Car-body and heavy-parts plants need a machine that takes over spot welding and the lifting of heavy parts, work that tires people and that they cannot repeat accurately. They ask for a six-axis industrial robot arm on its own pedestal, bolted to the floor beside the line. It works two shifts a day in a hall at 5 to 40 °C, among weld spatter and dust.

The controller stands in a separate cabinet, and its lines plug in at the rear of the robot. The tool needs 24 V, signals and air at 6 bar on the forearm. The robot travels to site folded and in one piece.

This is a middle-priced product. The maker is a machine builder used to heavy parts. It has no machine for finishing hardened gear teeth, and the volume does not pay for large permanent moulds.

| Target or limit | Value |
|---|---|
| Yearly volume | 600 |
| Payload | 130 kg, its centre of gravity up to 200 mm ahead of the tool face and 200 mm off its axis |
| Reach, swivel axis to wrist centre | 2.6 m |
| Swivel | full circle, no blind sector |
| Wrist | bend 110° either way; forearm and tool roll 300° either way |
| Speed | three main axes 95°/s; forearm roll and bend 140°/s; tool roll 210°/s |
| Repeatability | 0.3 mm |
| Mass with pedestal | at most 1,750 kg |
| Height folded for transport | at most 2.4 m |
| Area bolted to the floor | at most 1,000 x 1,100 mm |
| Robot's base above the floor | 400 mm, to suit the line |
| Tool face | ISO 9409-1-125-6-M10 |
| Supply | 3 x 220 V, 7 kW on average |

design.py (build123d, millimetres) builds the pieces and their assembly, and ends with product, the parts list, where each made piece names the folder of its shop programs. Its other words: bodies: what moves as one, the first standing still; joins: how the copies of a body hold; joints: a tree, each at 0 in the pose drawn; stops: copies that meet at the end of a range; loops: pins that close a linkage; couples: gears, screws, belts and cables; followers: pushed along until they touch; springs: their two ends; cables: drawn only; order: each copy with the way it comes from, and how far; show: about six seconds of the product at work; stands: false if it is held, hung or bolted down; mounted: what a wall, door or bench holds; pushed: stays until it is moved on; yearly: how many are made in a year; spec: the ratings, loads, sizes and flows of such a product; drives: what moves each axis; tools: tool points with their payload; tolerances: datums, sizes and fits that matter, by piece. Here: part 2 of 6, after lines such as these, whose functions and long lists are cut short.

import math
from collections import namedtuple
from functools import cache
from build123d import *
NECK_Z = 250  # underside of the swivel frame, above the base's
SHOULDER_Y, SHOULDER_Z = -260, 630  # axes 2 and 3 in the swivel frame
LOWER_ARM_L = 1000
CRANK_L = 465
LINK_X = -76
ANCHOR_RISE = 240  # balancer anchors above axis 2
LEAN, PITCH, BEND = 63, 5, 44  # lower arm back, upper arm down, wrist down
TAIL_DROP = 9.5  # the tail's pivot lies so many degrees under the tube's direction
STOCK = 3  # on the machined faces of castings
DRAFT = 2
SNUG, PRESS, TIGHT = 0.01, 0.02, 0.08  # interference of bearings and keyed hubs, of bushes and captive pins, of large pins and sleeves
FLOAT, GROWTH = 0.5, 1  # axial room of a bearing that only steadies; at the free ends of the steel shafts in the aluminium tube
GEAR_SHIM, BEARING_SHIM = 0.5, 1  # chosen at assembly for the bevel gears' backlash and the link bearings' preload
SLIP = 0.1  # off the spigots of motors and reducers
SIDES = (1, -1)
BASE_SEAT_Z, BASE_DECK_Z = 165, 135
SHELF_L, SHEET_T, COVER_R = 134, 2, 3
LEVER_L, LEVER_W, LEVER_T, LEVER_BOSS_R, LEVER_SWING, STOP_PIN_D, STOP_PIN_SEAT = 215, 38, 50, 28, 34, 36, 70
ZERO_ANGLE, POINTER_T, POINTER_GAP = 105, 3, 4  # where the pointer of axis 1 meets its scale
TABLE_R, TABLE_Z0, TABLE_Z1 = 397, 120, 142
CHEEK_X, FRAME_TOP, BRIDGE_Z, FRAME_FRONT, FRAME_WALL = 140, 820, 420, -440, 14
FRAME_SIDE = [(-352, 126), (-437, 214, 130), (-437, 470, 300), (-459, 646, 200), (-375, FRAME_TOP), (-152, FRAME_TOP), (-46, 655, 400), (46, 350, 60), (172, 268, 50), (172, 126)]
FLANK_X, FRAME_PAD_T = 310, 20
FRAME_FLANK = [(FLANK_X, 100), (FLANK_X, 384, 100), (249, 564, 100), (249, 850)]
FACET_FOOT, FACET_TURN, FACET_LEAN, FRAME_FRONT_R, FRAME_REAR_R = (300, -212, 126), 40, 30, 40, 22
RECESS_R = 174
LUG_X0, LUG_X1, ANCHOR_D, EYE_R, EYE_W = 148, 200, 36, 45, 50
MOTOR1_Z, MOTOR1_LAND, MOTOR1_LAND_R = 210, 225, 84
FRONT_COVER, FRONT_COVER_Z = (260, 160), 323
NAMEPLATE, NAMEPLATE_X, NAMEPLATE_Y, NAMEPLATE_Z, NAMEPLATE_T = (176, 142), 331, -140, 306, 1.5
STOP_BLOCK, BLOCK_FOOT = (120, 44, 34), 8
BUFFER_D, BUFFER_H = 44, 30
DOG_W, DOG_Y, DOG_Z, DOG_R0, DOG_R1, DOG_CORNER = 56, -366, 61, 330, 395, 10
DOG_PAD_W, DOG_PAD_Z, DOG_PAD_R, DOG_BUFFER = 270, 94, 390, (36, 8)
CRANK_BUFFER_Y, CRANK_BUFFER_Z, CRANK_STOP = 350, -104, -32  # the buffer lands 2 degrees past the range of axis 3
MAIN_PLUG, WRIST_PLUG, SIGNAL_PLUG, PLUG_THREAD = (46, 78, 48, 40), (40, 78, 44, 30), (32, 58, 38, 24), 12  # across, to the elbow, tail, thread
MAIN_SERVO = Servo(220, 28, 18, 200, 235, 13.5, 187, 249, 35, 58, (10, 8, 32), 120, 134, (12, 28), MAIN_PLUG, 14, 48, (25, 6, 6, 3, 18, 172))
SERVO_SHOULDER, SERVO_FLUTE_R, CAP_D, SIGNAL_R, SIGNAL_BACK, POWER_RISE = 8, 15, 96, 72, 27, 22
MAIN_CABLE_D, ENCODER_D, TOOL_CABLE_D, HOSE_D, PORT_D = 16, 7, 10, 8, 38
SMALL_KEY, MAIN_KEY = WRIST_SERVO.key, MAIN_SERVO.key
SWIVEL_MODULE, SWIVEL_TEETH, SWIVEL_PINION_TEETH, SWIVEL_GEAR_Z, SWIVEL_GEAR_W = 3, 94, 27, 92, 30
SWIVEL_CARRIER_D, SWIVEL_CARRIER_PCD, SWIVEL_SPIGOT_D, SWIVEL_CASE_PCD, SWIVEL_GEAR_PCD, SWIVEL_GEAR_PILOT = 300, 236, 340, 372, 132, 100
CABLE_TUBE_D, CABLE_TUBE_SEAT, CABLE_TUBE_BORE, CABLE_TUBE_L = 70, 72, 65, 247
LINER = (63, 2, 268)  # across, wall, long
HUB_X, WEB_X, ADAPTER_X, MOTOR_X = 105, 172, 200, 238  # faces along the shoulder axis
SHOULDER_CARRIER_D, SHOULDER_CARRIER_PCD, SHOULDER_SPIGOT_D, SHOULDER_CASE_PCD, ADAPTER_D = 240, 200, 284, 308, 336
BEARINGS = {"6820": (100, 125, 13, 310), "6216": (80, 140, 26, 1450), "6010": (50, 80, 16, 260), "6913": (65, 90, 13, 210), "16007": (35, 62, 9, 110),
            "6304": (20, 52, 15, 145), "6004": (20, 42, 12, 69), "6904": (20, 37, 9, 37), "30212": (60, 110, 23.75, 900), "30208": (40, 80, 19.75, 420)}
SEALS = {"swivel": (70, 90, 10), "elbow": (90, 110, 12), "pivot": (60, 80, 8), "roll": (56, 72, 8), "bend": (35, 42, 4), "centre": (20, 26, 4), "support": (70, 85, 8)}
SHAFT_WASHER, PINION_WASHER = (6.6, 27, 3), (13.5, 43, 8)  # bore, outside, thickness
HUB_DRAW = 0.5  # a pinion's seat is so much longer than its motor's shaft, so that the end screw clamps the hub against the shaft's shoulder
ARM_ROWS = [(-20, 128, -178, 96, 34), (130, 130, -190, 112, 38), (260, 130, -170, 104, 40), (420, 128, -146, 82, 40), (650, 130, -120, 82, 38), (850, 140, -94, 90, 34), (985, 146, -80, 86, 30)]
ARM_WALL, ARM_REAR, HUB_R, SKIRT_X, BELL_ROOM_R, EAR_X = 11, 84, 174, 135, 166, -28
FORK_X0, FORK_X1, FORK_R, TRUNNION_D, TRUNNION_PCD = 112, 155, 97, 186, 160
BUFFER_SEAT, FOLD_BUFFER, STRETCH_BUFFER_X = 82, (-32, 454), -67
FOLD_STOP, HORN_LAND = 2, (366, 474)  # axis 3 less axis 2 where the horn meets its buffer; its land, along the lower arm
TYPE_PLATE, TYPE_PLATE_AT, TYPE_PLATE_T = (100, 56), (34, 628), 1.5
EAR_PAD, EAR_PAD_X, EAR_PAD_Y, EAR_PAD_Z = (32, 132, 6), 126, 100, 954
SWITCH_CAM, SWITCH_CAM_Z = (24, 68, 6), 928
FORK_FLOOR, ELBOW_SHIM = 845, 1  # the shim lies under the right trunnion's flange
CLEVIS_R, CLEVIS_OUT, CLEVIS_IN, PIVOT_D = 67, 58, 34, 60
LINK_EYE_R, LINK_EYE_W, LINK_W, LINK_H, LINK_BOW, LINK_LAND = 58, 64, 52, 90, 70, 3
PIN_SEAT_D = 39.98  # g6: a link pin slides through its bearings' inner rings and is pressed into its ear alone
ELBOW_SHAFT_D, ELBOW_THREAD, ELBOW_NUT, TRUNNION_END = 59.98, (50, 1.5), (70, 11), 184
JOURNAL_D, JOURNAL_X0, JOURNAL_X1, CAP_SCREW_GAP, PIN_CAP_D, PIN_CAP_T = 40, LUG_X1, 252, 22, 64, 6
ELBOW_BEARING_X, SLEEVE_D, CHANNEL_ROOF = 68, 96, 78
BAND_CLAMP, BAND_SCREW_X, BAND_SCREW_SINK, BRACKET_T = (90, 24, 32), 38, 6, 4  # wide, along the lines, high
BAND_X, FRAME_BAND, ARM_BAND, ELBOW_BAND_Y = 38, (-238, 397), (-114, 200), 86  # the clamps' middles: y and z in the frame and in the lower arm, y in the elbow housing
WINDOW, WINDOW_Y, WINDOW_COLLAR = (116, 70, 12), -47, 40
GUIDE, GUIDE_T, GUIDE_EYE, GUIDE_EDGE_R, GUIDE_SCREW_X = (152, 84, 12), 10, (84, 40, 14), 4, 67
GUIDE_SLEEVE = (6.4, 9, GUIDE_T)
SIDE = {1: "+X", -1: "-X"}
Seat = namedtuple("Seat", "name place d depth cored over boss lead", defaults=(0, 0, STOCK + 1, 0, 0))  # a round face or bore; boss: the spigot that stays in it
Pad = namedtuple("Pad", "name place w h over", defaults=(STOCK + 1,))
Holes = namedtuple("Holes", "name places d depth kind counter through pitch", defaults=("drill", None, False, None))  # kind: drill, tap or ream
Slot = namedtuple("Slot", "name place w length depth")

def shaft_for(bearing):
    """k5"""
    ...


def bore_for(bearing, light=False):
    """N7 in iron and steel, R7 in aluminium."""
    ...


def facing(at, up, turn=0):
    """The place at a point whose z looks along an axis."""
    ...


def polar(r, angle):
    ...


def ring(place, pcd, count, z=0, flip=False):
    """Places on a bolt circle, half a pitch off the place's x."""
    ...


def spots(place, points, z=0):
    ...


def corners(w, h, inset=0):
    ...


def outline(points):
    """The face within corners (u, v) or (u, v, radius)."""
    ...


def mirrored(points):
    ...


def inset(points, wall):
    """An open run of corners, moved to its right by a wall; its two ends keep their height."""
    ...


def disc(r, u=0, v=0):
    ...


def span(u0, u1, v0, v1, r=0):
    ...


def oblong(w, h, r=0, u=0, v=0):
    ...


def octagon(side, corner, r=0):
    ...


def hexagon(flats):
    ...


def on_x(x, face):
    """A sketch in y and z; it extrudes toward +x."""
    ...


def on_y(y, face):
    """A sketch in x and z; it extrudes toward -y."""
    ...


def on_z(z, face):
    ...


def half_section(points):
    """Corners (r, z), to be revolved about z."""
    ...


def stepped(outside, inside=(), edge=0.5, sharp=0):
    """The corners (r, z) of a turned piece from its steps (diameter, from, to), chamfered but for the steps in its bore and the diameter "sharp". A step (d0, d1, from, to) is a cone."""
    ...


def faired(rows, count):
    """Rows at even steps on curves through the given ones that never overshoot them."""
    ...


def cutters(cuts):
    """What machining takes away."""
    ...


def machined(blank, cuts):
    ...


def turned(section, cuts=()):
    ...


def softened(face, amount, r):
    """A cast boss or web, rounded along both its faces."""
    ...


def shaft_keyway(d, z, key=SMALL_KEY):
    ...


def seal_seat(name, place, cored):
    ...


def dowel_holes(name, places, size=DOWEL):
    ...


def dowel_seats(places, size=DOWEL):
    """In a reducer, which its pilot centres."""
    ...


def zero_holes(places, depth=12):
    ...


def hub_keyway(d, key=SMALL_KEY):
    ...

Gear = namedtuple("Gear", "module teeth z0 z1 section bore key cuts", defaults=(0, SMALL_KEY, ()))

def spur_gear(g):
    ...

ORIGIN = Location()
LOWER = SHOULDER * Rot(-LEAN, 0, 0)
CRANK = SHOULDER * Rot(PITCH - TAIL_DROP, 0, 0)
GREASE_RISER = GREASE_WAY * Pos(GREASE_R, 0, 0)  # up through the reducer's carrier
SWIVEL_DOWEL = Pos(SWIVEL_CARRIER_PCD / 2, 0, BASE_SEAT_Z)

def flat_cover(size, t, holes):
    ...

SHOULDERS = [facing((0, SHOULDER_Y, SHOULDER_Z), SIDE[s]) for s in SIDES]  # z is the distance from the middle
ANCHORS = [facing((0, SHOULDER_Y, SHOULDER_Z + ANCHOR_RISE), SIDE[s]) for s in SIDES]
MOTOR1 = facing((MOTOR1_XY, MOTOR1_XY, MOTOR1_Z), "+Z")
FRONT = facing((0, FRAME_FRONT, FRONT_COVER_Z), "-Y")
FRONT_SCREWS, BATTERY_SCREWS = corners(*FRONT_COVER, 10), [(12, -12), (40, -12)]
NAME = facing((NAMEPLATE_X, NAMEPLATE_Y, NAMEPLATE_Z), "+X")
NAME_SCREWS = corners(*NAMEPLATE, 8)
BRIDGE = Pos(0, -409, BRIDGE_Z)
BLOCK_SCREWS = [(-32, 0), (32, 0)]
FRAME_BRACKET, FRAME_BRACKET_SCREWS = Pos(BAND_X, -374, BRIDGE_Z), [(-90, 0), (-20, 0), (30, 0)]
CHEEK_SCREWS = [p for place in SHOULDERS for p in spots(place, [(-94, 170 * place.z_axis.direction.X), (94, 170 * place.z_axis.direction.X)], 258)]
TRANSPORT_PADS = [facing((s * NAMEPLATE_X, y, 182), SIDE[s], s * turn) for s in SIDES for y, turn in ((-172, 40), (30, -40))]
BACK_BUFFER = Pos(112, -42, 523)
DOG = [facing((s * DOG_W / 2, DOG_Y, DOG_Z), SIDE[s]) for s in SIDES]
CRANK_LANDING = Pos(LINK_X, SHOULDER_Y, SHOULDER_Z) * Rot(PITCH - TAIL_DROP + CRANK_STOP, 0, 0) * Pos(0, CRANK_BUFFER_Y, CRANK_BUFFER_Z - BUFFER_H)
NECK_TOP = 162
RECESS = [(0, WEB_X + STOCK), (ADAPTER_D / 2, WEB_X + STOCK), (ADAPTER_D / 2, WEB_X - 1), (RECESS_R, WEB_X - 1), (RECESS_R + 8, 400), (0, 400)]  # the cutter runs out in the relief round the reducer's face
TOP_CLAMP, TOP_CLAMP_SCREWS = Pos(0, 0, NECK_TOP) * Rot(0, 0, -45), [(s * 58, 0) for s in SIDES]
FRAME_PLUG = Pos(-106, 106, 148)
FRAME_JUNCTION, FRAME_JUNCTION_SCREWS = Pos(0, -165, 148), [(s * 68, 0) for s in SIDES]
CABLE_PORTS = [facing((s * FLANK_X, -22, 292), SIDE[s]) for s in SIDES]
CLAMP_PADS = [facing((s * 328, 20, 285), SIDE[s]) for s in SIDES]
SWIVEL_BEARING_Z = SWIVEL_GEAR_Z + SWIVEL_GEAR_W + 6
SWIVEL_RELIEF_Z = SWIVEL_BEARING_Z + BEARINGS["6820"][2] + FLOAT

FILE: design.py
SWIVEL_SEAL_Z = SWIVEL_RELIEF_Z + 1.5
FRAME_CUTS = [
    Seat("neck face", facing((0, 0, 0), "-Z"), 446, cored=330),
    Seat("reducer pilot", facing((0, 0, 0), "-Z"), SWIVEL_SPIGOT_D, 52, 332, lead=1),
    Seat("gear bearing seat", facing((0, 0, SWIVEL_BEARING_Z), "-Z"), BEARINGS["6820"][1], SWIVEL_RELIEF_Z - SWIVEL_BEARING_Z, 74, over=1, lead=0.5),
    Seat("inner ring relief", facing((0, 0, SWIVEL_RELIEF_Z), "-Z"), 116, SWIVEL_SEAL_Z - SWIVEL_RELIEF_Z, 74, over=1),
    seal_seat("swivel", facing((0, 0, SWIVEL_SEAL_Z), "-Z"), 74),
    Pad("motor 1 face", MOTOR1, MOTOR1_LAND + 4, MOTOR1_LAND + 4),
    Seat("motor 1 pilot", MOTOR1, MAIN_SERVO.spigot, 5, 186, lead=0.5),
    *(c for p in SHOULDERS for c in (Seat("reducer face", p * Pos(0, 0, WEB_X), ADAPTER_D + 4, cored=274),
                                     Seat("reducer bore", p * Pos(0, 0, WEB_X), SHOULDER_SPIGOT_D, WEB_X - CHEEK_X + 1, 276, lead=1))),
    *(Pad("lug face", p * Pos(0, 0, LUG_X1), 144, 2 * EYE_R + 8) for p in ANCHORS),
    *(Seat("anchor bore", p * Pos(0, 0, LUG_X1), ANCHOR_D, LUG_X1 - LUG_X0 + 1, 28, lead=0.5) for p in ANCHORS),
    *(Seat("screw seat", p, 35, over=2.5) for p in CHEEK_SCREWS),
    *(Slot("scale", Rot(0, 0, ZERO_ANGLE + k) * Pos(TABLE_R - 6 - length / 2, 0, TABLE_Z1), 2, length, 1) for k, length in enumerate((12, 12, 20, 12, 12), -2)),
    Holes("clamp holes", spots(Pos(0, 0, TABLE_Z1), [polar(372, a) for a in (0, 60, 120, 180)]), 9, TABLE_Z1 - TABLE_Z0, through=True),
    Holes("case screws", ring(ORIGIN, SWIVEL_CASE_PCD, 16, flip=True), 12, 28, "tap"),
    Holes("motor 1 screws", ring(MOTOR1, MAIN_SERVO.pcd, 4), 12, 26, "tap"),
    Holes("adapter screws", [p for place in SHOULDERS for p in ring(place, SHOULDER_CASE_PCD, 16, WEB_X)], 12, WEB_X - CHEEK_X, "tap", through=True),
    Holes("cheek screws", CHEEK_SCREWS, 16, 30, "tap"),
    Holes("cover screws", spots(FRONT, FRONT_SCREWS), 6, 12, "tap"),
    Holes("nameplate screws", spots(NAME, NAME_SCREWS), 4, 9, "tap"),
    Holes("block screws", spots(BRIDGE, BLOCK_SCREWS), 8, 16, "tap", through=True),
    Holes("bracket screws", spots(FRAME_BRACKET, FRAME_BRACKET_SCREWS), 6, 16, "tap", through=True),
    Holes("buffer stud", [BACK_BUFFER], 8, 19, "tap"),
    Holes("dog screws", DOG, 6, 16, "tap"),
    Holes("harness screws", spots(TOP_CLAMP, TOP_CLAMP_SCREWS) + spots(FRAME_JUNCTION, FRAME_JUNCTION_SCREWS), 6, 14, "tap"),
    Holes("grease outlet", [FRAME_PLUG], 10, FRAME_PLUG.position.Z - SWIVEL_BEARING_Z, "tap", through=True, pitch=1),
    Holes("transport holes", [p for pad in TRANSPORT_PADS for p in spots(pad, [(-20, 0), (20, 0)])], 12, FRAME_PAD_T, "tap", through=True),
    Holes("cable clamp holes", [p for pad in CLAMP_PADS for p in spots(pad, [(0, -18), (0, 18)])], 6, 12, "tap"),
    zero_holes([facing((s * 160, -456, SHOULDER_Z), "-Y") for s in SIDES], 14)]


def frame_body(wall=0):
    """The outside of the frame's walls, or their inside."""
    with BuildPart(mode=Mode.PRIVATE) as half:
        extrude(on_x(0, outline(inset(FRAME_SIDE, wall))), 400)
        flank = outline([*FRAME_FLANK, (500, FRAME_FLANK[-1][1]), (500, FRAME_FLANK[0][1])])
        extrude(Pos(-wall, 0, 0) * on_y(300, flank), 900, mode=Mode.SUBTRACT)
        facet = Pos(FACET_FOOT) * Rot(0, 0, FACET_TURN) * Rot(90 + FACET_LEAN, 0, 0)
        extrude(facet * on_z(-wall, oblong(1200, 1200)), 300, mode=Mode.SUBTRACT)
        ridges = half.edges().filter_by(lambda e: e.bounding_box().min.X > 1 and e.bounding_box().size.Z > 0.1)
        rear = ridges.filter_by(lambda e: e.center().Y > SHOULDER_Y + 100)
        for edges, r in ((rear, FRAME_REAR_R - wall), (ridges - rear, FRAME_FRONT_R - wall)):
            edges = half.edges().filter_by(lambda e: e in edges)
            chamfer(edges, 0.6 * r) if wall else fillet(edges, r)
        mirror(about=Plane.YZ)
    return half.part


def frame_room():
    """The room between the frame's walls."""
    with BuildPart() as room:
        add(frame_body(FRAME_WALL))
        add([extrude(on_x(-400, disc(RECESS_R + 16, SHOULDER_Y, SHOULDER_Z) + span(-500, 200, SHOULDER_Z - 10, 900)), 800, mode=Mode.PRIVATE),
             extrude(on_z(BRIDGE_Z - 16, oblong(2 * CHEEK_X + 32, 1000)), 400, mode=Mode.PRIVATE)], mode=Mode.SUBTRACT)
    return room.part


def stop_dog():
    """It flares into its pad just above the stop's lever."""
    plan, root = span(-DOG_W / 2, DOG_W / 2, -DOG_R1, -DOG_R0, DOG_CORNER), DOG_PAD_Z - 6
    with BuildPart(mode=Mode.PRIVATE) as dog:
        extrude(on_z(DOG_Z - LEVER_T / 2, plan), DOG_PAD_Z + 14 - DOG_Z + LEVER_T / 2)
        fillet(dog.edges().group_by(Axis.Z)[0], 3)
        loft([on_z(root, plan), on_z(DOG_PAD_Z + 1, span(-DOG_W / 2 - 10, DOG_W / 2 + 10, -DOG_R1, 10 - DOG_R0, DOG_CORNER + 10))])
    return dog.part


def turntable():
    with BuildPart() as table:
        revolve(half_section([(0, -STOCK), (216, -STOCK), (218, 30), (238, 105), (247, 112), (330, 114), (345, TABLE_Z0), (TABLE_R - 2, TABLE_Z0), (TABLE_R, TABLE_Z0 + 2),
                              (TABLE_R, TABLE_Z1 - 3), (TABLE_R - 3, TABLE_Z1), (345, TABLE_Z1), (339, 136), (224, 136), (210, 148), (84, 148), (73, NECK_TOP), (0, NECK_TOP)]), Axis.Z)
        lug = span(354, 392, -36, 36, 5) - span(340, 379, -24, 24, 5)  # hollow behind
        extrude([on_z(TABLE_Z0 - 18, lug.rotate(Axis.Z, 15 + 30 * k)) for k in range(12)], 20)
        extrude(on_z(100, oblong(140, 44, 21, 0, 304).rotate(Axis.Z, 25)), 50, mode=Mode.SUBTRACT)
        extrude(on_z(TABLE_Z1 - 1, oblong(56, 26, 12, 0, 371).rotate(Axis.Z, -14)), 4)  # low pad on the rim
        extrude(on_z(DOG_PAD_Z, disc(DOG_PAD_R) & span(-DOG_PAD_W / 2, DOG_PAD_W / 2, -TABLE_R, -180)), TABLE_Z0 + 4 - DOG_PAD_Z)  # it carries the dog into the neck
        extrude(on_z(DOG_PAD_Z + 14, span(-60, 60, -TABLE_R, 16 - DOG_PAD_R, 8)), TABLE_Z0 - DOG_PAD_Z - 14, mode=Mode.SUBTRACT)
        add(stop_dog())
        landing = [(*tuple((CRANK_LANDING * Pos(0, v)).position)[1:], 4) for v in (28, -28)]
        extrude(on_x(LINK_X - 22, outline([(-44, 140), *landing, (-130, 140)])), 44)  # post under the crank's buffer
        boss = octagon(MAIN_SERVO.side + 6, MAIN_SERVO.corner + 8, 8)
        extrude(MOTOR1 * on_z(-80, boss), 79)
        extrude(on_y(204, outline([(20, 192), (20, 132), (-50, 132)])), 12)  # gusset of the boss
        extrude(MOTOR1 * on_z(-1, oblong(MOTOR1_LAND, MOTOR1_LAND, MOTOR1_LAND_R)), 1 + STOCK)
        extrude(MOTOR1 * on_z(-150, disc(64)), 80)
        revolve(half_section([(0, -10), (166, -10), (166, 48), (195, 55), (201, 62), (205, SWIVEL_BEARING_Z - 12), (193, SWIVEL_BEARING_Z), (59, SWIVEL_BEARING_Z), (59, SWIVEL_RELIEF_Z - STOCK),
                              (38, SWIVEL_RELIEF_Z - STOCK), (38, 170), (0, 170)]), Axis.Z, mode=Mode.SUBTRACT)  # gear room
        extrude(MOTOR1 * on_z(-134, disc(49)), 90, mode=Mode.SUBTRACT)
        extrude(MOTOR1 * on_z(-56, disc(MAIN_SERVO.spigot / 2 - 6)), 70, mode=Mode.SUBTRACT)
    return table.part


@cache
def frame_casting():
    def solid(face, amount):
        return extrude(face, amount, mode=Mode.PRIVATE)
    with BuildPart() as frame:
        add(frame_body())
        add([*(solid(pad * oblong(80, 40, 18), -34) for pad in TRANSPORT_PADS), *(solid(pad * oblong(28, 64, 5), -20) for pad in CLAMP_PADS),
             *(solid(on_x(s * NAMEPLATE_X, oblong(NAMEPLATE[0] + 8, NAMEPLATE[1] + 8, 8, NAMEPLATE_Y, NAMEPLATE_Z)), -s * 36) for s in SIDES)])
        fillet(frame.edges(Select.NEW), 3.5)
        add([solid(on_y(FRAME_FRONT + 18, oblong(FRONT_COVER[0] + 22, FRONT_COVER[1] + 18, 12, 0, FRONT_COVER_Z)), 18),
             *(solid(on_x(s * 226, oblong(188, 26, 0, SHOULDER_Y, SHOULDER_Z + 170)), s * 29) for s in SIDES), *(solid(p * on_z(2, disc(15)), -40) for p in CHEEK_SCREWS)])
        add(frame_room(), mode=Mode.SUBTRACT)
        add([solid(on_y(200, span(-CHEEK_X, CHEEK_X, BRIDGE_Z, 1000, 24)), 700),  # between the cheeks
             solid(on_z(BRIDGE_Z - 30, span(-CHEEK_X + 1, CHEEK_X - 1, -362, 200, 25)), 70),
             solid(on_y(200, outline(mirrored([(244, 100), (244, 345, 90), (208, 464, 20)]))), 236),  # the motor's bay
             solid(on_y(FRAME_FRONT + 40, oblong(FRONT_COVER[0] - 42, FRONT_COVER[1] - 30, 20, 0, FRONT_COVER_Z)), 50),
             solid(on_x(-CHEEK_X - 7, outline([(-434, 448, 8), (-352, 448, 5), (-434, 545, 5)])), 2 * CHEEK_X + 14),
             *(Solid.revolve(place * half_section(RECESS), 360, place.z_axis) for place in SHOULDERS), *(solid(port * on_z(10, disc(PORT_D / 2)), -40) for port in CABLE_PORTS),
             *(solid(on_x(s * (NAMEPLATE_X - 16), oblong(NAMEPLATE[0] - 28, NAMEPLATE[1] - 16, 6, NAMEPLATE_Y - 6, NAMEPLATE_Z)), -s * 44) for s in SIDES),  # the flanks' pads are cored from inside
             *(solid(pad * on_z(-FRAME_PAD_T, oblong(60, 20, 9)), -30) for pad in TRANSPORT_PADS), *(solid(pad * on_z(-FRAME_PAD_T, oblong(12, 48, 5)), -16) for pad in CLAMP_PADS),
             solid(on_x(-200, disc(SHOULDER_SPIGOT_D / 2 - 4, SHOULDER_Y, SHOULDER_Z)), 400)], mode=Mode.SUBTRACT)
        z = SHOULDER_Z + ANCHOR_RISE
        lug = outline([(SHOULDER_Y + u, z + v, r) for u, v, r in mirrored([(62, -56, 0), (37, EYE_R, 40)])]) - disc(14, SHOULDER_Y, z)
        add([*(solid(on_x(s * LUG_X0, lug), s * (LUG_X1 + STOCK - LUG_X0)) for s in SIDES),
             solid(on_x(86, outline([(-150, 468, 4), (-18, 468, 6), (-18, BACK_BUFFER.position.Z, 6), (-85, BACK_BUFFER.position.Z, 6)])), 62),  # ledge of the lower arm's buffer
             *(solid(on_y(-54, outline([(s * x, z) for x, z in ((304, 312), (300, 400), (276, 462), (150, 462), (150, 448))])), 12) for s in SIDES),  # gussets in the cheeks
             turntable()])
    return frame.part


def make_swivel_frame():
    return machined(frame_casting(), FRAME_CUTS)


def make_front_cover():
    return flat_cover(FRONT_COVER, SHEET_T, {7: FRONT_SCREWS + BATTERY_SCREWS})


def bracket(x0, x1, heel, reach, leg, screws, drop):
    """Its foot lies on z = 0 with its screws on y = 0; the leg is bent down, and a harness clamp sits on its outside."""
    t = BRACKET_T
    with BuildPart() as piece:
        extrude(on_x(x0, outline([(-heel, 0), (reach - t, 0, t), (reach - t, t - leg), (reach, t - leg), (reach, t, 2 * t), (-heel, t)])), x1 - x0)
        add(cutters([Holes("screws", spots(ORIGIN, screws, t) + spots(facing((0, reach, -drop), "+Y"), BAND_SCREWS), 6.6, t)]), mode=Mode.SUBTRACT)
    return piece.part


Bracket = namedtuple("Bracket", "x0 x1 heel reach leg screws drop")
BAND_SCREWS = [(s * BAND_SCREW_X, 0) for s in SIDES]
FRAME_BRACKET_SIZE = Bracket(-104, BAND_CLAMP[0] / 2 + 2, 10, FRAME_BAND[0] - BAND_CLAMP[2] / 2 - FRAME_BRACKET.position.Y, 40, FRAME_BRACKET_SCREWS, BRIDGE_Z - FRAME_BAND[1])
BRACKET_LIP = (96, 20)  # long, high; the lower arm's nose passes over it


def make_frame_bracket():
    """It holds the wrist's harness under axis 2; its right edge is turned up for stiffness."""
    t, (x, _, heel, *_), (length, high) = BRACKET_T, FRAME_BRACKET_SIZE, BRACKET_LIP
    with BuildPart() as piece:
        add(bracket(*FRAME_BRACKET_SIZE))
        extrude(on_y(length - heel, outline([(x, 0), (x, t), (x - t, t, t), (x - t, high), (x - 2 * t, high), (x - 2 * t, 0, 2 * t)])), length)
    return piece.part


def make_nameplate():
    return flat_cover(NAMEPLATE, NAMEPLATE_T, {4.8: NAME_SCREWS})


BLOCK_CUTS = [Holes("screws", spots(Pos(0, 0, STOP_BLOCK[2]), BLOCK_SCREWS), 11.5, STOP_BLOCK[2], counter=(18, STOP_BLOCK[2] - BLOCK_FOOT), through=True)]


def make_stop_block():
    """The forward buffer of axis 2. Its screws are drawn down on steel sleeves, and their heads leave it 16 of stroke."""
    with BuildPart() as block:
        extrude(oblong(*STOP_BLOCK[:2], 4), STOP_BLOCK[2])
        add(cutters(BLOCK_CUTS), mode=Mode.SUBTRACT)
    return block.part


# ================================================================ drives of axes 1 to 3
def tip(module, teeth):
    return module * (teeth + 2)


SWIVEL_GEAR_SCREWS = ring(Pos(0, 0, SWIVEL_GEAR_W), SWIVEL_GEAR_PCD, 6)
SWIVEL_GEAR = Gear(SWIVEL_MODULE, SWIVEL_TEETH, 0, SWIVEL_GEAR_W,
                   stepped([(tip(SWIVEL_MODULE, SWIVEL_TEETH), 0, SWIVEL_GEAR_W), (108, SWIVEL_GEAR_W, 36), (shaft_for("6820"), 36, 48.5)], [(SWIVEL_GEAR_PILOT, 0, 5), (78, 5, 48.5)], sharp=tip(SWIVEL_MODULE, SWIVEL_TEETH)),
                   cuts=[Holes("screws", SWIVEL_GEAR_SCREWS, 9, SWIVEL_GEAR_W, counter=(15, 10), through=True)])
PINION1_L = MOTOR1_Z - SERVO_SHOULDER - SWIVEL_GEAR_Z + 2
PINION1_RELIEF = PINION1_L - (MAIN_SERVO.reach - SERVO_SHOULDER + HUB_DRAW)
SWIVEL_PINION = Gear(SWIVEL_MODULE, SWIVEL_PINION_TEETH, 0, SWIVEL_GEAR_W + 4,
                     stepped([(tip(SWIVEL_MODULE, SWIVEL_PINION_TEETH), 0, SWIVEL_GEAR_W + 4), (60, SWIVEL_GEAR_W + 4, PINION1_L)],
                             [(44, 0, PINION1_RELIEF), (MAIN_SERVO.shaft, PINION1_RELIEF, PINION1_L)]), MAIN_SERVO.shaft, MAIN_KEY)
CABLE_TUBE = stepped([(80, -6, 0), (CABLE_TUBE_SEAT + PRESS, 0, 36), (CABLE_TUBE_D, 36, CABLE_TUBE_L)], [(CABLE_TUBE_BORE, -6, CABLE_TUBE_L)], 1)


def make_swivel_gear():
    return spur_gear(SWIVEL_GEAR)


def make_swivel_pinion():
    return spur_gear(SWIVEL_PINION)


def make_cable_tube():
    """Its flange is shut in between the base and the reducer."""
    return turned(CABLE_TUBE)


def make_cable_liner():
    """The upper clamp grips it, so that it turns with the lines and only it slides in the standing tube."""
    return plain_tube(*LINER)


def end_washer(bore, d, t):
    """With its screw it holds a keyed hub on the end of a shaft."""
    return plain_tube(d, (d - bore) / 2, t)


def make_pinion_washer():
    return end_washer(*PINION_WASHER)


def make_shaft_washer():
    return end_washer(*SHAFT_WASHER)


def grooved(d, z0, z1, z, cord):
    """Steps of a spigot with an O-ring groove about z."""
    return [(d - SLIP, z0, z - 0.7 * cord), (d - 1.6 * cord, z - 0.7 * cord, z + 0.7 * cord), (d - SLIP, z + 0.7 * cord, z1)]


CARRIER_Z = BASE_SEAT_Z - NECK_Z
SWIVEL_CASE_SCREWS = ring(Pos(0, 0, CARRIER_Z + 9), SWIVEL_CASE_PCD, 16, flip=True)
SWIVEL_CARRIER_CUTS = [Holes("base screws", ring(Pos(0, 0, CARRIER_Z), SWIVEL_CARRIER_PCD, 16, flip=True), 16, 36, "tap")]
SWIVEL_INPUT_CUTS = [Holes("gear screws", ring(Pos(0, 0, SWIVEL_GEAR_Z), SWIVEL_GEAR_PCD, 6), 8, 18, "tap")]


def make_swivel_reducer_case():
    with BuildPart() as case:
        revolve(half_section(stepped([(406, CARRIER_Z + 9, -46), (430, -46, 0), *grooved(SWIVEL_SPIGOT_D, 0, 40, 20, 3)], [(SWIVEL_CARRIER_D + SLIP, CARRIER_Z + 9, 40)], 1)), Axis.Z)
        extrude([on_z(-50, span(202, 220, -22, 22).rotate(Axis.Z, 22.5 * (k + 0.5))) for k in range(16)], 28, mode=Mode.SUBTRACT)
        add(cutters([Holes("case screws", SWIVEL_CASE_SCREWS, 13.5, 76, counter=(20, 40))]), mode=Mode.SUBTRACT)
    return case.part


def make_swivel_reducer_carrier():
    return turned(stepped([(SWIVEL_CARRIER_D - SLIP, CARRIER_Z, 38)], [(CABLE_TUBE_SEAT, CARRIER_Z, -50), (130, -50, -10), (110.2, -10, 38)], 1),
                  [*SWIVEL_CARRIER_CUTS, Holes("grease way", [GREASE_RISER * Pos(0, 0, 38)], 6, 38 - CARRIER_Z), dowel_seats([Pos(0, 0, -NECK_Z) * SWIVEL_DOWEL * Rot(180, 0, 0)])])


def make_swivel_reducer_input():
    return turned(stepped([(110, -8, 72), (152, 72, SWIVEL_GEAR_Z), (SWIVEL_GEAR_PILOT - SLIP, SWIVEL_GEAR_Z, SWIVEL_GEAR_Z + 4)], [(80, -8, SWIVEL_GEAR_Z + 4)]), SWIVEL_INPUT_CUTS)


HUB_SCREWS, HUB_DOWEL = ring(Pos(0, 0, 205), SHOULDER_CARRIER_PCD, 12), Pos(SHOULDER_CARRIER_PCD / 2, 0, HUB_X)

def make_shoulder_reducer_case():
    return turned(stepped([*grooved(SHOULDER_SPIGOT_D, HUB_X + 8, WEB_X, 158, 3), (ADAPTER_D - 2, WEB_X, ADAPTER_X), *grooved(SHOULDER_SPIGOT_D, ADAPTER_X, 212, 206, 3)],
                          [(SHOULDER_CARRIER_D + SLIP, HUB_X + 8, 212)], 1), [Holes("screws", ring(ORIGIN, SHOULDER_CASE_PCD, 16, ADAPTER_X), 13.5, ADAPTER_X - WEB_X)])


def make_shoulder_reducer_carrier():
    return turned(stepped([(SHOULDER_CARRIER_D - SLIP, HUB_X, 205)], [(62, HUB_X, 140), (42.2, 140, 172), (64, 172, 205)], 1),
                  [Holes("hub screws", HUB_SCREWS, 17.5, 100, counter=(26, 12)), dowel_seats([HUB_DOWEL * Rot(180, 0, 0)])])


INPUT_SCREW_X = 156


def make_shoulder_reducer_input():
    """It is keyed and screwed to the motor's shaft, and goes in with the motor."""
    floor, end = MOTOR_X - MAIN_SERVO.reach, MOTOR_X - SERVO_SHOULDER - FLOAT
    with BuildPart() as gear:
        revolve(half_section(stepped([(42, 142, 174), (SEALS["pivot"][0], 174, end)], [(20, 142, INPUT_SCREW_X), (13.5, INPUT_SCREW_X, floor), (MAIN_SERVO.shaft, floor, end)])), Axis.Z)
        extrude(on_z(182, hub_keyway(MAIN_SERVO.shaft, MAIN_KEY)), 60, mode=Mode.SUBTRACT)
    return gear.part


ADAPTER_T = MOTOR_X - ADAPTER_X
ADAPTER_TOP = Pos(0, 0, ADAPTER_T)
ADAPTER_PORTS = spots(ADAPTER_TOP, [(-126, 0), (126, 0)])
ADAPTER_SCREWS = ring(ADAPTER_TOP, SHOULDER_CASE_PCD, 16)
ADAPTER_CUTS = [
    Seat("reducer face", facing((0, 0, 0), "-Z"), ADAPTER_D + 16, cored=270),
    Seat("reducer pilot", facing((0, 0, 0), "-Z"), SHOULDER_SPIGOT_D, 13, 272, lead=1),
    Seat("motor face", ADAPTER_TOP, ADAPTER_D + 16, cored=180),
    Seat("motor pilot", ADAPTER_TOP, MAIN_SERVO.spigot, 6, 64, lead=0.5),
    Seat("seal seat", ADAPTER_TOP * Pos(0, 0, -6), SEALS["pivot"][1], 12, 64, over=1, lead=0.5),
    Holes("case screws", ADAPTER_SCREWS, 13.5, ADAPTER_T, counter=(20, 13), through=True),
    Holes("motor screws", ring(ADAPTER_TOP, MAIN_SERVO.pcd, 4), 12, ADAPTER_T - 14, "tap", through=True),
    Holes("grease ports", ADAPTER_PORTS, 10, ADAPTER_T - 14, "tap", through=True, pitch=1)]


@cache
def adapter_casting():
    r = ADAPTER_D / 2
    with BuildPart() as adapter:
        revolve(half_section([(33, 14), (138, 14, 3), (139, -STOCK), (r, -STOCK), (r - 1.5, ADAPTER_T + STOCK), (97, ADAPTER_T + STOCK), (96, ADAPTER_T - STOCK, 3), (34, ADAPTER_T - STOCK)]), Axis.Z)
    return adapter.part


def make_motor_adapter():
    return machined(adapter_casting(), ADAPTER_CUTS)


def servo_stator(m):
    """Housing and windings; the flange lies on z = 0, the shaft points to -z, the sockets to -y."""
    h, notch = m.side / 2, m.pcd / 2 * math.cos(math.radians(45)) - m.hole
    def section(half):
        """The large motor's corners are chamfered, with a flute for each flange screw; the small one's are notched."""
        if m.chamfer:
            return octagon(2 * half, m.chamfer, 4) - [disc(SERVO_FLUTE_R, *polar(m.pcd / 2 - 11 + SERVO_FLUTE_R, 45 + 90 * k)) for k in range(4)]
        return outline([(u, v, 3) for k in range(4) for u, v in (tuple(Vector(*p).rotate(Axis.Z, 90 * k))[:2] for p in ((half, notch - 4), (notch + 2, notch - 2), (notch - 2, notch + 2), (notch - 4, half)))])
    first, pitch, count, width, z0, z1 = m.ribs
    with BuildPart() as motor:
        extrude(octagon(m.side, m.corner, 4), m.flange)
        extrude(disc((m.spigot - SLIP) / 2), -4)
        extrude(on_z(m.flange, section(h - 1)), m.length - m.flange - m.bell - 1)
        extrude(on_z(m.length - m.bell - 1, section(h - 2)), 1)  # seam of the end bell
        extrude(on_z(m.length - m.bell, section(h - 1)), m.bell)
        grooves = [oblong(6, width, 0, h - 1, s * (first + pitch * n)).rotate(Axis.Z, 90 * k) for k in range(4) for n in range(count) for s in SIDES]
        extrude([on_z(z0, groove) for groove in grooves], z1 - z0, mode=Mode.SUBTRACT)
        revolve(half_section([(0, m.length), (CAP_D / 2 + 9, m.length), (CAP_D / 2 + 9, m.length + 8, 2), (CAP_D / 2, m.length + 8), (CAP_D / 2 - 1, m.cap, 9), (0, m.cap)]), Axis.Z)
        heads = [(m.length, (h - 8, h - m.chamfer - 6 if m.chamfer else notch - 12), m.hole * 0.37, 5), (m.length + 8, polar(CAP_D / 2 + 4.5, 45), 3, 3)]  # screws of the end bell and of the encoder's cap
        for z, at, r, high in heads:
            extrude([on_z(z, disc(r, *at) - hexagon(r).moved(Pos(*at))).rotate(Axis.Z, 90 * k) for k in range(4)], high)
        extrude(on_y(-h + 4, oblong(54, m.plug[0] + 2, 4, 0, m.socket)), POWER_RISE + 4)
        extrude(on_y(-30, oblong(44, 40, 5, 0, m.cap - SIGNAL_BACK)), SIGNAL_R - 30)
        extrude([place * disc(plug[3] / 2) for place, plug in zip(plug_places(m), (m.plug, SIGNAL_PLUG))], PLUG_THREAD)
        revolve(half_section([(0, -5), (m.shaft / 2 + 3.1, -5), (m.shaft / 2 + 3.1, 24), (m.rotor / 2 + 0.6, 24), (m.rotor / 2 + 0.6, m.length - 52), (m.shaft / 2 + 0.1, m.length - 52),
                              (m.shaft / 2 + 0.1, m.length - 42), (m.rotor / 2 + 8, m.length - 42), (m.rotor / 2 + 8, m.length - 8), (8, m.length - 8), (8, m.length + 10), (38, m.length + 10),
                              (38, m.cap - 6), (0, m.cap - 6)]), Axis.Z, mode=Mode.SUBTRACT)
        add(cutters([Holes("screws", ring(Pos(0, 0, m.flange), m.pcd, 4), m.hole, m.flange)]), mode=Mode.SUBTRACT)
    return motor.part


def servo_key_z(m):
    return -(m.reach + SERVO_SHOULDER) / 2


def servo_tap(m):
    """DIN 332 centre hole."""
    return Holes("end screw", [facing((0, 0, -m.reach), "-Z")], *m.tap, "tap")


def servo_rotor(m):
    return turned(stepped([(m.shaft, -m.reach, -SERVO_SHOULDER), (m.shaft + 6, -SERVO_SHOULDER, 26), (m.rotor, 26, m.length - 54), (m.shaft, m.length - 54, m.length - 10), (10, m.length - 10, m.length + 32)]),
                  [shaft_keyway(m.shaft, servo_key_z(m), m.key), servo_tap(m)])


def servo_brake(m):
    return turned(stepped([(m.rotor + 12, m.length - 42, m.length - 12)], [(m.shaft + 0.4, m.length - 42, m.length - 12)]))


def servo_encoder(m):
    """Bearing block and circuit board."""
    return turned(stepped([(56, m.length + 10, m.length + 30), (24, m.length + 30, m.length + 35), (66, m.length + 35, m.length + 37)], [(10.2, m.length + 10, m.length + 37)], 0.3))


def plug_places(m, turn=0):
    """The power and the signal socket; a plug's tail points along the place's x."""
    return facing((0, -m.side / 2 - POWER_RISE, m.socket), "-Y", turn), facing((0, -SIGNAL_R, m.cap - SIGNAL_BACK), "-Y", turn)


def elbow_plug(size):
    d, rise, tail, thread = size
    r = d / 2 - 3
    with BuildPart() as plug:
        revolve(half_section(stepped([(d, 0, rise * 0.3), (d - 4, rise * 0.3, rise * 0.4), (d - 1, rise * 0.4, rise * 0.55), (2 * r, rise * 0.55, rise - r - 1)],
                                     [(thread, 0, PLUG_THREAD + 2), (0, PLUG_THREAD + 2, rise - r - 1)])), Axis.Z)
        revolve(on_z(rise - r - 1, disc(r - 1)), Axis((r + 1, 0, rise - r - 1), (0, 1, 0)), 90)
        extrude(on_x(r + 1, disc(r, 0, rise)), tail - r - 1)
    return plug.part


# ================================================================ lower arm (z runs from the shoulder to the elbow, y to its rear)
FORK = [facing((0, 0, LOWER_ARM_L), SIDE[s]) for s in SIDES]
EAR_X1 = (FORK_X1, FORK_X1 - ELBOW_SHIM)
EAR_FACES = [place * Pos(0, 0, x) for place, x in zip(FORK, EAR_X1)]
# Folding, the crank's horn lands flat on the first buffer; stretching, the link's upper eye lands on the middle of the second.
STRETCH_GAP = math.degrees(math.asin((BUFFER_SEAT + BUFFER_H + LINK_EYE_R) / CRANK_L))  # short of a straight line
STRETCH_STOP = 90 - LEAN + TAIL_DROP - PITCH - (180 - STRETCH_GAP)
ARM_BUFFERS = [facing((x, BUFFER_SEAT, z), "+Y") for x, z in (FOLD_BUFFER, (STRETCH_BUFFER_X, LOWER_ARM_L - polar(CRANK_L, STRETCH_GAP)[0]))]
# The cheeks give far more than the bearing between crank and lower arm, so it carries the link's pull and half of the balancers'
CRANK_BEARING = "6216"
CRANK_JOURNAL_D, CRANK_SEAT_D, CRANK_BEARING_W, _ = BEARINGS[CRANK_BEARING]
CRANK_BEARING_X, CRANK_SHOULDER_R, EAR_BORE = EAR_X + CRANK_BEARING_W, 48, 126
LEDGE, ARM_BRACKET_SCREWS = Pos(BAND_X, -151, 224), [(s * 16, 0) for s in SIDES]  # inside the front wall
ARM_BRACKET = LEDGE * Pos(0, 0, -BRACKET_T)
ARM_BRACKET_SIZE = Bracket(-BAND_CLAMP[0] / 2 - 2, BAND_CLAMP[0] / 2 + 2, 9, ARM_BAND[0] - BAND_CLAMP[2] / 2 - LEDGE.position.Y, 38, ARM_BRACKET_SCREWS, ARM_BRACKET.position.Z - ARM_BAND[1])
GUIDE_SEAT, GUIDE_SCREWS = Pos(0, WINDOW_Y, FORK_FLOOR), [(s * GUIDE_SCREW_X, 0) for s in SIDES]
TYPE_SEAT, TYPE_SCREWS = facing((TYPE_PLATE_AT[0], ARM_REAR + 4, TYPE_PLATE_AT[1]), "+Y"), corners(*TYPE_PLATE, 6)
EAR_SCREWS = [facing((s * EAR_PAD_X, EAR_PAD_Y, LOWER_ARM_L), "+Y") for s in SIDES]
CAM_SEAT, CAM_SCREWS = facing((EAR_PAD_X, EAR_PAD_Y, SWITCH_CAM_Z), "+Y"), [(0, 22), (0, 2)]


def hub_cuts(place):
    """Where a shoulder reducer's carrier is bolted on."""
    return [Seat("carrier pilot", place * Pos(0, 0, HUB_X + 5), SHOULDER_CARRIER_D, 5, 130, over=1, lead=1),
            Holes("carrier screws", ring(place, SHOULDER_CARRIER_PCD, 12, HUB_X), 16, 26, "tap"), dowel_holes("carrier dowel", [place * HUB_DOWEL])]


LOWER_ARM_CUTS = [
    *hub_cuts(facing((0, 0, 0), "+X")),
    Seat("crank bearing seat", facing((EAR_X, 0, 0), "-X"), CRANK_SEAT_D, CRANK_BEARING_W + FLOAT, EAR_BORE, over=1, lead=0.5),
    *(Seat("trunnion face", p, 2 * FORK_R + 6, cored=76) for p in EAR_FACES),
    *(Seat("trunnion bore", p, SEALS["elbow"][0], FORK_X1 - FORK_X0 + 1, 82, lead=1) for p in EAR_FACES),
    Holes("clamp holes", [facing((s * 135, y, z), SIDE[s]) for s in SIDES for y, z in ((-96, 420), (-20, 480), (-56, 740), (10, 640))], 9, 24, through=True),
    Holes("trunnion screws", [p for place in EAR_FACES for p in ring(place, TRUNNION_PCD, 6)], 10, 22, "tap"),
    Holes("bracket screws", spots(LEDGE * Rot(180, 0, 0), ARM_BRACKET_SCREWS), 6, 14, "tap", through=True),
    Holes("guide screws", spots(GUIDE_SEAT, GUIDE_SCREWS), 6, 14, "tap"),
    Holes("plate screws", spots(TYPE_SEAT, TYPE_SCREWS), 4, 9, "tap"),
    Holes("ear screws", EAR_SCREWS, 8, 16, "tap"),
    Holes("cam screws", spots(CAM_SEAT, CAM_SCREWS), 6, 13, "tap"),
    Holes("buffer studs", [*ARM_BUFFERS, *(facing((50, ARM_REAR + 4, z), "+Y") for z in (492, 554))], 8, 22, "tap", through=True),  # two are spare
    zero_holes([facing((118, -HUB_R, 0), "-Y")], 14)]


def arm_section(row, wall=0):
    z, half, front, rear, r = row
    return on_z(z, span(wall - half, half - wall, front + wall, rear - wall, r - wall))


def crank_room(wall):
    """What the crank sweeps beside the lower arm's hub."""
    return disc(BELL_ROOM_R + wall) + outline([(-wall, 150), (-wall, 60), (130, 60), (130, 430 + 2 * wall)])


def fork_room(wall):
    """What the elbow housing sweeps between the lower arm's ears."""
    return outline([(-200, FORK_FLOOR - wall), (-30 - wall / 2, FORK_FLOOR - wall, 50), (120, 650 - 1.6 * wall), (120, 1150), (-200, 1150)])


def lower_arm_room():
    """The harness climbs inside."""
    rows = [(-40, *ARM_ROWS[0][1:]), *ARM_ROWS[1:]]
    with BuildPart() as room:
        loft([arm_section(row, ARM_WALL) for row in faired(rows, 20)[:-2]])
        extrude(on_x(EAR_X + 22, crank_room(ARM_WALL)), 150, dir=(-1, 0, 0), mode=Mode.SUBTRACT)
        extrude(on_x(-150, fork_room(ARM_WALL)), 300, mode=Mode.SUBTRACT)
    return room.part


@cache
def lower_arm_casting():
    with BuildPart() as arm:
        loft([arm_section(row) for row in faired(ARM_ROWS, 20)])
        extrude(on_y(ARM_REAR + 4, outline([(12, 450, 14), (88, 450, 14), (88, 664, 10), (-22, 664, 10), (-22, 594, 14), (12, 566, 14)])), 14)  # pad of the type plate
        fillet(arm.edges(Select.NEW), 3)
        add(softened(on_x(90, outline([(160, 146, 10), (187, 200, 10), (50, 470, 10), (50, 96, 10)])), 36, 8))  # this rib lands on the frame's buffer
        fillet(arm.edges(Select.NEW), 8)
        add([Solid.revolve(place * half_section([(0, FORK_X0), (FORK_R, FORK_X0, 3), (FORK_R - 2, x + STOCK), (0, x + STOCK)]), 360, place.z_axis) for place, x in zip(FORK, EAR_X1)])
        fillet(arm.edges(Select.NEW), 4)
        extrude([on_y(EAR_PAD_Y, oblong(*EAR_PAD, s * EAR_PAD_X, EAR_PAD_Z)) for s in SIDES], 50)
        add(lower_arm_room(), mode=Mode.SUBTRACT)
        extrude(on_x(EAR_X, crank_room(0)), 150, dir=(-1, 0, 0), mode=Mode.SUBTRACT)
        extrude(on_x(-FORK_X0, fork_room(0)), 2 * FORK_X0, mode=Mode.SUBTRACT)
        fillet(arm.edges(Select.NEW).filter_by(lambda e: e.center().Z < 850 and abs(e.center().X) < 100), 5)
        extrude(GUIDE_SEAT * oblong(*GUIDE), -WINDOW_COLLAR)  # the harness comes out through this collar
        extrude(GUIDE_SEAT * on_z(10, oblong(*WINDOW)), -WINDOW_COLLAR - 20, mode=Mode.SUBTRACT)
        extrude(LEDGE * span(-36, 36, -20, 11, 4), 14)
        revolve(outline([(EAR_X, 0), (EAR_X, 82, 3), (6, 78, 6), (6, 0)]), Axis.X)
        revolve(outline([(70, 0), (70, HUB_R - 6, 14), (SKIRT_X, HUB_R + 1, 3), (SKIRT_X, 0)]), Axis.X)
        seat, floor = CRANK_SEAT_D / 2 - STOCK, CRANK_BEARING_X - STOCK
        revolve(outline([(-40, 0), (-40, seat), (floor, seat), (floor, EAR_BORE / 2), (20, EAR_BORE / 2), (20, 0)]), Axis.X, mode=Mode.SUBTRACT)
        revolve(outline([(150, 0), (150, 150), (HUB_X + 5, 148, 3), (HUB_X + 5, 116), (HUB_X + STOCK, 115), (HUB_X + STOCK, 72), (88, 66, 6), (88, 0)]), Axis.X, mode=Mode.SUBTRACT)
        extrude(on_x(-170, disc(41, 0, LOWER_ARM_L)), 340, mode=Mode.SUBTRACT)
    return arm.part


def make_lower_arm():
    return machined(lower_arm_casting(), LOWER_ARM_CUTS)


def make_type_plate():
    return flat_cover(TYPE_PLATE, TYPE_PLATE_T, {4.8: TYPE_SCREWS})


def make_switch_cam():
    """For the optional limit switch of the elbow."""
    return flat_cover(SWITCH_CAM[:2], SWITCH_CAM[2], {6.6: CAM_SCREWS})


def make_arm_bracket():
    """It holds the wrist's harness above axis 2."""
    return bracket(*ARM_BRACKET_SIZE)


def guide_outline():
    return oblong(*GUIDE) - oblong(*GUIDE_EYE) - [disc(GUIDE_SLEEVE[1] / 2 + 0.2, *at) for at in GUIDE_SCREWS]


def make_window_guide():
    """The harness slides in its eye, and so keeps 15 off the iron of the window; its screws are drawn down on steel sleeves."""
    with BuildPart() as guide:
        extrude(guide_outline(), GUIDE_T)
        fillet([e for f in guide.faces().filter_by(Axis.Z) for e in f.inner_wires().sort_by(SortBy.LENGTH)[-1].edges()], GUIDE_EDGE_R)
    return guide.part


# ================================================================ crank (y runs to its pin) and link
def clevis_cuts(y, z, face=86):
    places = [facing((LINK_X + s * CLEVIS_OUT, y, z), SIDE[s]) for s in SIDES]
    return [*(Seat("pin face", p, face, cored=46, over=3) for p in places), *(Seat("pin bore", p, PIVOT_D, CLEVIS_OUT - CLEVIS_IN + 1, 52, lead=0.5) for p in places)]


CRANK_BUFFER = facing((LINK_X, CRANK_BUFFER_Y, CRANK_BUFFER_Z), "-Z")
CRANK_CUTS = [
    *hub_cuts(facing((0, 0, 0), "-X")),
    Seat("journal", facing((CRANK_BEARING_X - 0.5, 0, 0), "+X"), CRANK_JOURNAL_D + 40, CRANK_BEARING_W - 0.5, boss=shaft_for(CRANK_BEARING), lead=1),
    Seat("journal end", facing((CRANK_BEARING_X - 0.5, 0, 0), "+X"), CRANK_JOURNAL_D + 14),
    *clevis_cuts(CRANK_L, 0),
    Holes("clamp holes", [facing((-32, y, z), "+X") for y, z in ((195, 28), (195, -78), (285, -66))], 9, 18, through=True),
    Holes("buffer stud", [CRANK_BUFFER], 8, 20, "tap"),
    zero_holes([Rot(TAIL_DROP, 0, 0) * facing((-100, -156, 0), "-Y")])]


@cache
def crank_casting():
    with BuildPart() as crank:
        extrude(on_x(-HUB_X - 3, outline([(40, -138), (300, -106), (300, 53), (60, 66)])), HUB_X - 29)
        fillet(crank.edges().filter_by(lambda e: e.bounding_box().size.Y > 200), 6)
        with BuildPart() as clevis:
            extrude(on_x(LINK_X - CLEVIS_OUT - 1.5, outline([(270, -110), (322, CRANK_BUFFER_Z), (385, CRANK_BUFFER_Z, 100), (CRANK_L + CLEVIS_R, -72, CLEVIS_R - 2), (CRANK_L + CLEVIS_R, 74, CLEVIS_R - 2), (345, 44, 60), (270, 56)])), 2 * CLEVIS_OUT + 3)
            fillet(clevis.faces().filter_by(Axis.X).edges().filter_by(lambda e: e.center().Y > 271), 4)
            extrude([on_z(-120, outline(wedge)) for wedge in ([(-32, 260), (0, 260), (0, 400), (-32, 305)], [(-108, 260), (-150, 260), (-150, 350), (-116, 272), (-108, 272)])], 200, mode=Mode.SUBTRACT)
        folded = (CRANK * Rot(FOLD_STOP, 0, 0)).inverse() * LOWER
        land = [(*tuple((folded * Pos(0, BUFFER_SEAT + BUFFER_H, z)).position)[1:], 6) for z in HORN_LAND]
        extrude(on_x(LINK_X + CLEVIS_IN, outline([(400, 40), *land, (502, 35)])), CLEVIS_OUT - CLEVIS_IN - 1)  # the horn that meets the lower arm's buffer
        extrude(on_x(LINK_X - CLEVIS_IN, outline([(175, 80), (390, -22, 30), (402, -130), (600, -130), (600, 80)])), 2 * CLEVIS_IN, mode=Mode.SUBTRACT)
        extrude(on_x(-140, outline([(168, -104, 12), (310, -86, 12), (366, -72, 12), (362, -30, 12), (210, 42, 12), (168, 44, 12)])), 92, mode=Mode.SUBTRACT)
        revolve(outline([(-HUB_X - 5, 0), (-HUB_X - 5, 156, 3), (-88, 156, 8), (-80, 136, 12), (-58, 118, 14), (-50, 92, 14), (-31, 78, 3), (-31, CRANK_SHOULDER_R + 1),
                         (EAR_X + 2, CRANK_SHOULDER_R), (EAR_X + 2, CRANK_JOURNAL_D / 2 + STOCK), (CRANK_BEARING_X + 2, CRANK_JOURNAL_D / 2 + STOCK), (CRANK_BEARING_X + 2, 0)]), Axis.X)
        revolve(outline([(-150, 0), (-150, 116), (-HUB_X - STOCK, 115), (-HUB_X - STOCK, 72), (-62, 56, 12), (-54, 0)]), Axis.X, mode=Mode.SUBTRACT)
        extrude(on_x(-150, disc(26, CRANK_L, 0)), 160, mode=Mode.SUBTRACT)
    return crank.part


def make_crank():
    return machined(crank_casting(), CRANK_CUTS)


def link_middle(z):
    """The link bows away from the lower arm."""
    return LINK_BOW * (1 - abs(2 * z / LOWER_ARM_L - 1))


LINK_FACES = [facing((s * LINK_EYE_W / 2, 0, z), SIDE[s]) for s in SIDES for z in (0, LOWER_ARM_L)]
LINK_CUTS = [
    *(Seat("eye face", p, 2 * LINK_EYE_R + 8, cored=60) for p in LINK_FACES),
    *(Seat("bearing seat", p, bore_for("30208"), LINK_EYE_W / 2 - LINK_LAND, 66, lead=0.5) for p in LINK_FACES),
    Holes("bracket holes", [facing((LINK_W / 2 - 4, link_middle(z), z), "+X") for z in (155, 220)], 18, LINK_W - 8, through=True),
    Holes("clamp holes", [facing((LINK_W / 2 - 4, link_middle(z), z), "+X") for z in (285, 350, 850)], 9, LINK_W - 8, through=True)]


@cache
def link_casting():
    h, middle = LINK_H / 2, LOWER_ARM_L / 2
    with BuildPart() as link:
        extrude(on_x(0, outline([(-h, 0), (h, 0), (LINK_BOW + h, middle, 500), (h, LOWER_ARM_L), (-h, LOWER_ARM_L), (LINK_BOW - h, middle, 400)])), LINK_W / 2, taper=DRAFT)
        fillet(link.edges().group_by(Axis.X)[-1], 6)
        for z0, z1 in ((105, 450), (550, 895)):
            panel = outline([(link_middle(z) + s * (h - 18), z, 10) for s, z in ((-1, z0), (1, z0), (1, z1), (-1, z1))])
            extrude(on_x(LINK_W / 2 - 4, panel), 5, taper=-20, mode=Mode.SUBTRACT)
        for z in (0, LOWER_ARM_L):
            extrude(on_x(0, disc(LINK_EYE_R, 0, z)), LINK_EYE_W / 2 + STOCK, taper=DRAFT)
            fillet(link.edges(Select.NEW), 5)
            extrude(on_x(0, disc(35, 0, z)), LINK_EYE_W, taper=-DRAFT, mode=Mode.SUBTRACT)
        mirror(about=Plane.YZ)
    return link.part


def make_link():
    return machined(link_casting(), LINK_CUTS)


PIN_SHOULDER, PIN_END, PIN_HEAD_D, PIN_HEAD = LINK_LAND + BEARINGS["30208"][2], -36, 76, CLEVIS_OUT + 5
LINK_PIN = stepped([(PIN_SEAT_D, PIN_END, PIN_SHOULDER), (PIVOT_D, PIN_SHOULDER, CLEVIS_IN), (PIVOT_D + TIGHT, CLEVIS_IN, CLEVIS_OUT), (PIN_HEAD_D, CLEVIS_OUT, PIN_HEAD), (50, PIN_HEAD, PIN_HEAD + 4)], edge=1)
PIN_NIPPLE = Pos(0, 0, PIN_HEAD + 4)
LINK_PIN_CUTS = [Holes("end screw", [facing((0, 0, PIN_END), "-Z")], 16, 32, "tap"), Holes("grease port", [PIN_NIPPLE], 8, 8, "tap", pitch=1),
                 Holes("grease way", [PIN_NIPPLE], 7, PIN_HEAD + 9, through=True), Holes("cross hole", [facing((20, 0, 0), "+X")], 4, 40, through=True)]  # it opens between the bearings
PIN_SLEEVE = stepped([(PIVOT_D - 0.03, PIN_SHOULDER, CLEVIS_OUT + 0.5), (PIN_HEAD_D, CLEVIS_OUT + 0.5, PIN_HEAD)], [(BEARINGS["30208"][0], PIN_SHOULDER, BEARING_SHIM - PIN_END), (17.5, BEARING_SHIM - PIN_END, PIN_HEAD - 16), (26, PIN_HEAD - 16, PIN_HEAD)], 1)


def make_link_pin():
    return turned(LINK_PIN, LINK_PIN_CUTS)


def make_pin_sleeve():
    """Its screw draws it onto the shim that sets the preload of the link's bearings."""
    return turned(PIN_SLEEVE)


# ================================================================ elbow trunnions and balancers
CAP_SCREWS = [(0, s * CAP_SCREW_GAP / 2) for s in SIDES]
# The shaft runs through both ears. Its nut clamps trunnions, inner rings and spacer in one stack, so that the spacer alone sets the preload, and the shaft, not the ears,
# carries the balancers' overhung pull (650 N m, 31 MPa) and the bearings' thrust
TRUNNION_NOSE, TRUNNION_TOP, SPACER_END = ELBOW_BEARING_X + BEARINGS["30212"][2], FORK_X1 + 18, ELBOW_BEARING_X + 0.08 * BEARINGS["30212"][2]
TRUNNION = stepped([(74, TRUNNION_NOSE, TRUNNION_NOSE + 2), (SEALS["elbow"][0] - 0.03, TRUNNION_NOSE + 2, FORK_X1), (TRUNNION_D, FORK_X1, TRUNNION_TOP), (136, 88, TRUNNION_TOP, TRUNNION_END)],
                   [(BEARINGS["30212"][0], TRUNNION_NOSE, TRUNNION_END)], 1)
TRUNNION_SCREWS, TRUNNION_PORT, TRUNNION_WAY_R = ring(Pos(0, 0, TRUNNION_TOP), TRUNNION_PCD, 6), facing((TRUNNION_D / 2, 0, (FORK_X1 + TRUNNION_TOP) / 2), "+X"), 40
TRUNNION_CUTS = [Holes("flange screws", TRUNNION_SCREWS, 11, 18, counter=(18, 11), through=True), Holes("grease port", [TRUNNION_PORT], 10, 10, "tap", pitch=1),
                 Holes("grease way", [TRUNNION_PORT], 6, TRUNNION_D / 2 - TRUNNION_WAY_R + 3),
                 Holes("grease outlet", [facing((TRUNNION_WAY_R, 0, TRUNNION_NOSE + 2), "-Z")], 5.5, TRUNNION_PORT.position.Z - TRUNNION_NOSE - 2)]
THREAD_RELIEF = 4
THREAD_END = THREAD_RELIEF - TRUNNION_END
ELBOW_SHAFT = stepped([(JOURNAL_D - 0.04, -JOURNAL_X1, -JOURNAL_X0), (ELBOW_THREAD[0], -JOURNAL_X0, THREAD_END), (ELBOW_SHAFT_D, THREAD_END, TRUNNION_END), (ELBOW_NUT[0], TRUNNION_END, JOURNAL_X0),
                       (JOURNAL_D - 0.04, JOURNAL_X0, JOURNAL_X1)], edge=1)
ELBOW_SHAFT_CUTS = [Seat("thread groove", Pos(0, 0, THREAD_END), ELBOW_SHAFT_D + 2, THREAD_RELIEF, over=0, boss=ELBOW_THREAD[0] - 2.3),
                    Holes("cap screws", [p for s in SIDES for p in spots(facing((0, 0, s * JOURNAL_X1), "+-"[s < 0] + "Z"), CAP_SCREWS)], 8, 18, "tap")]
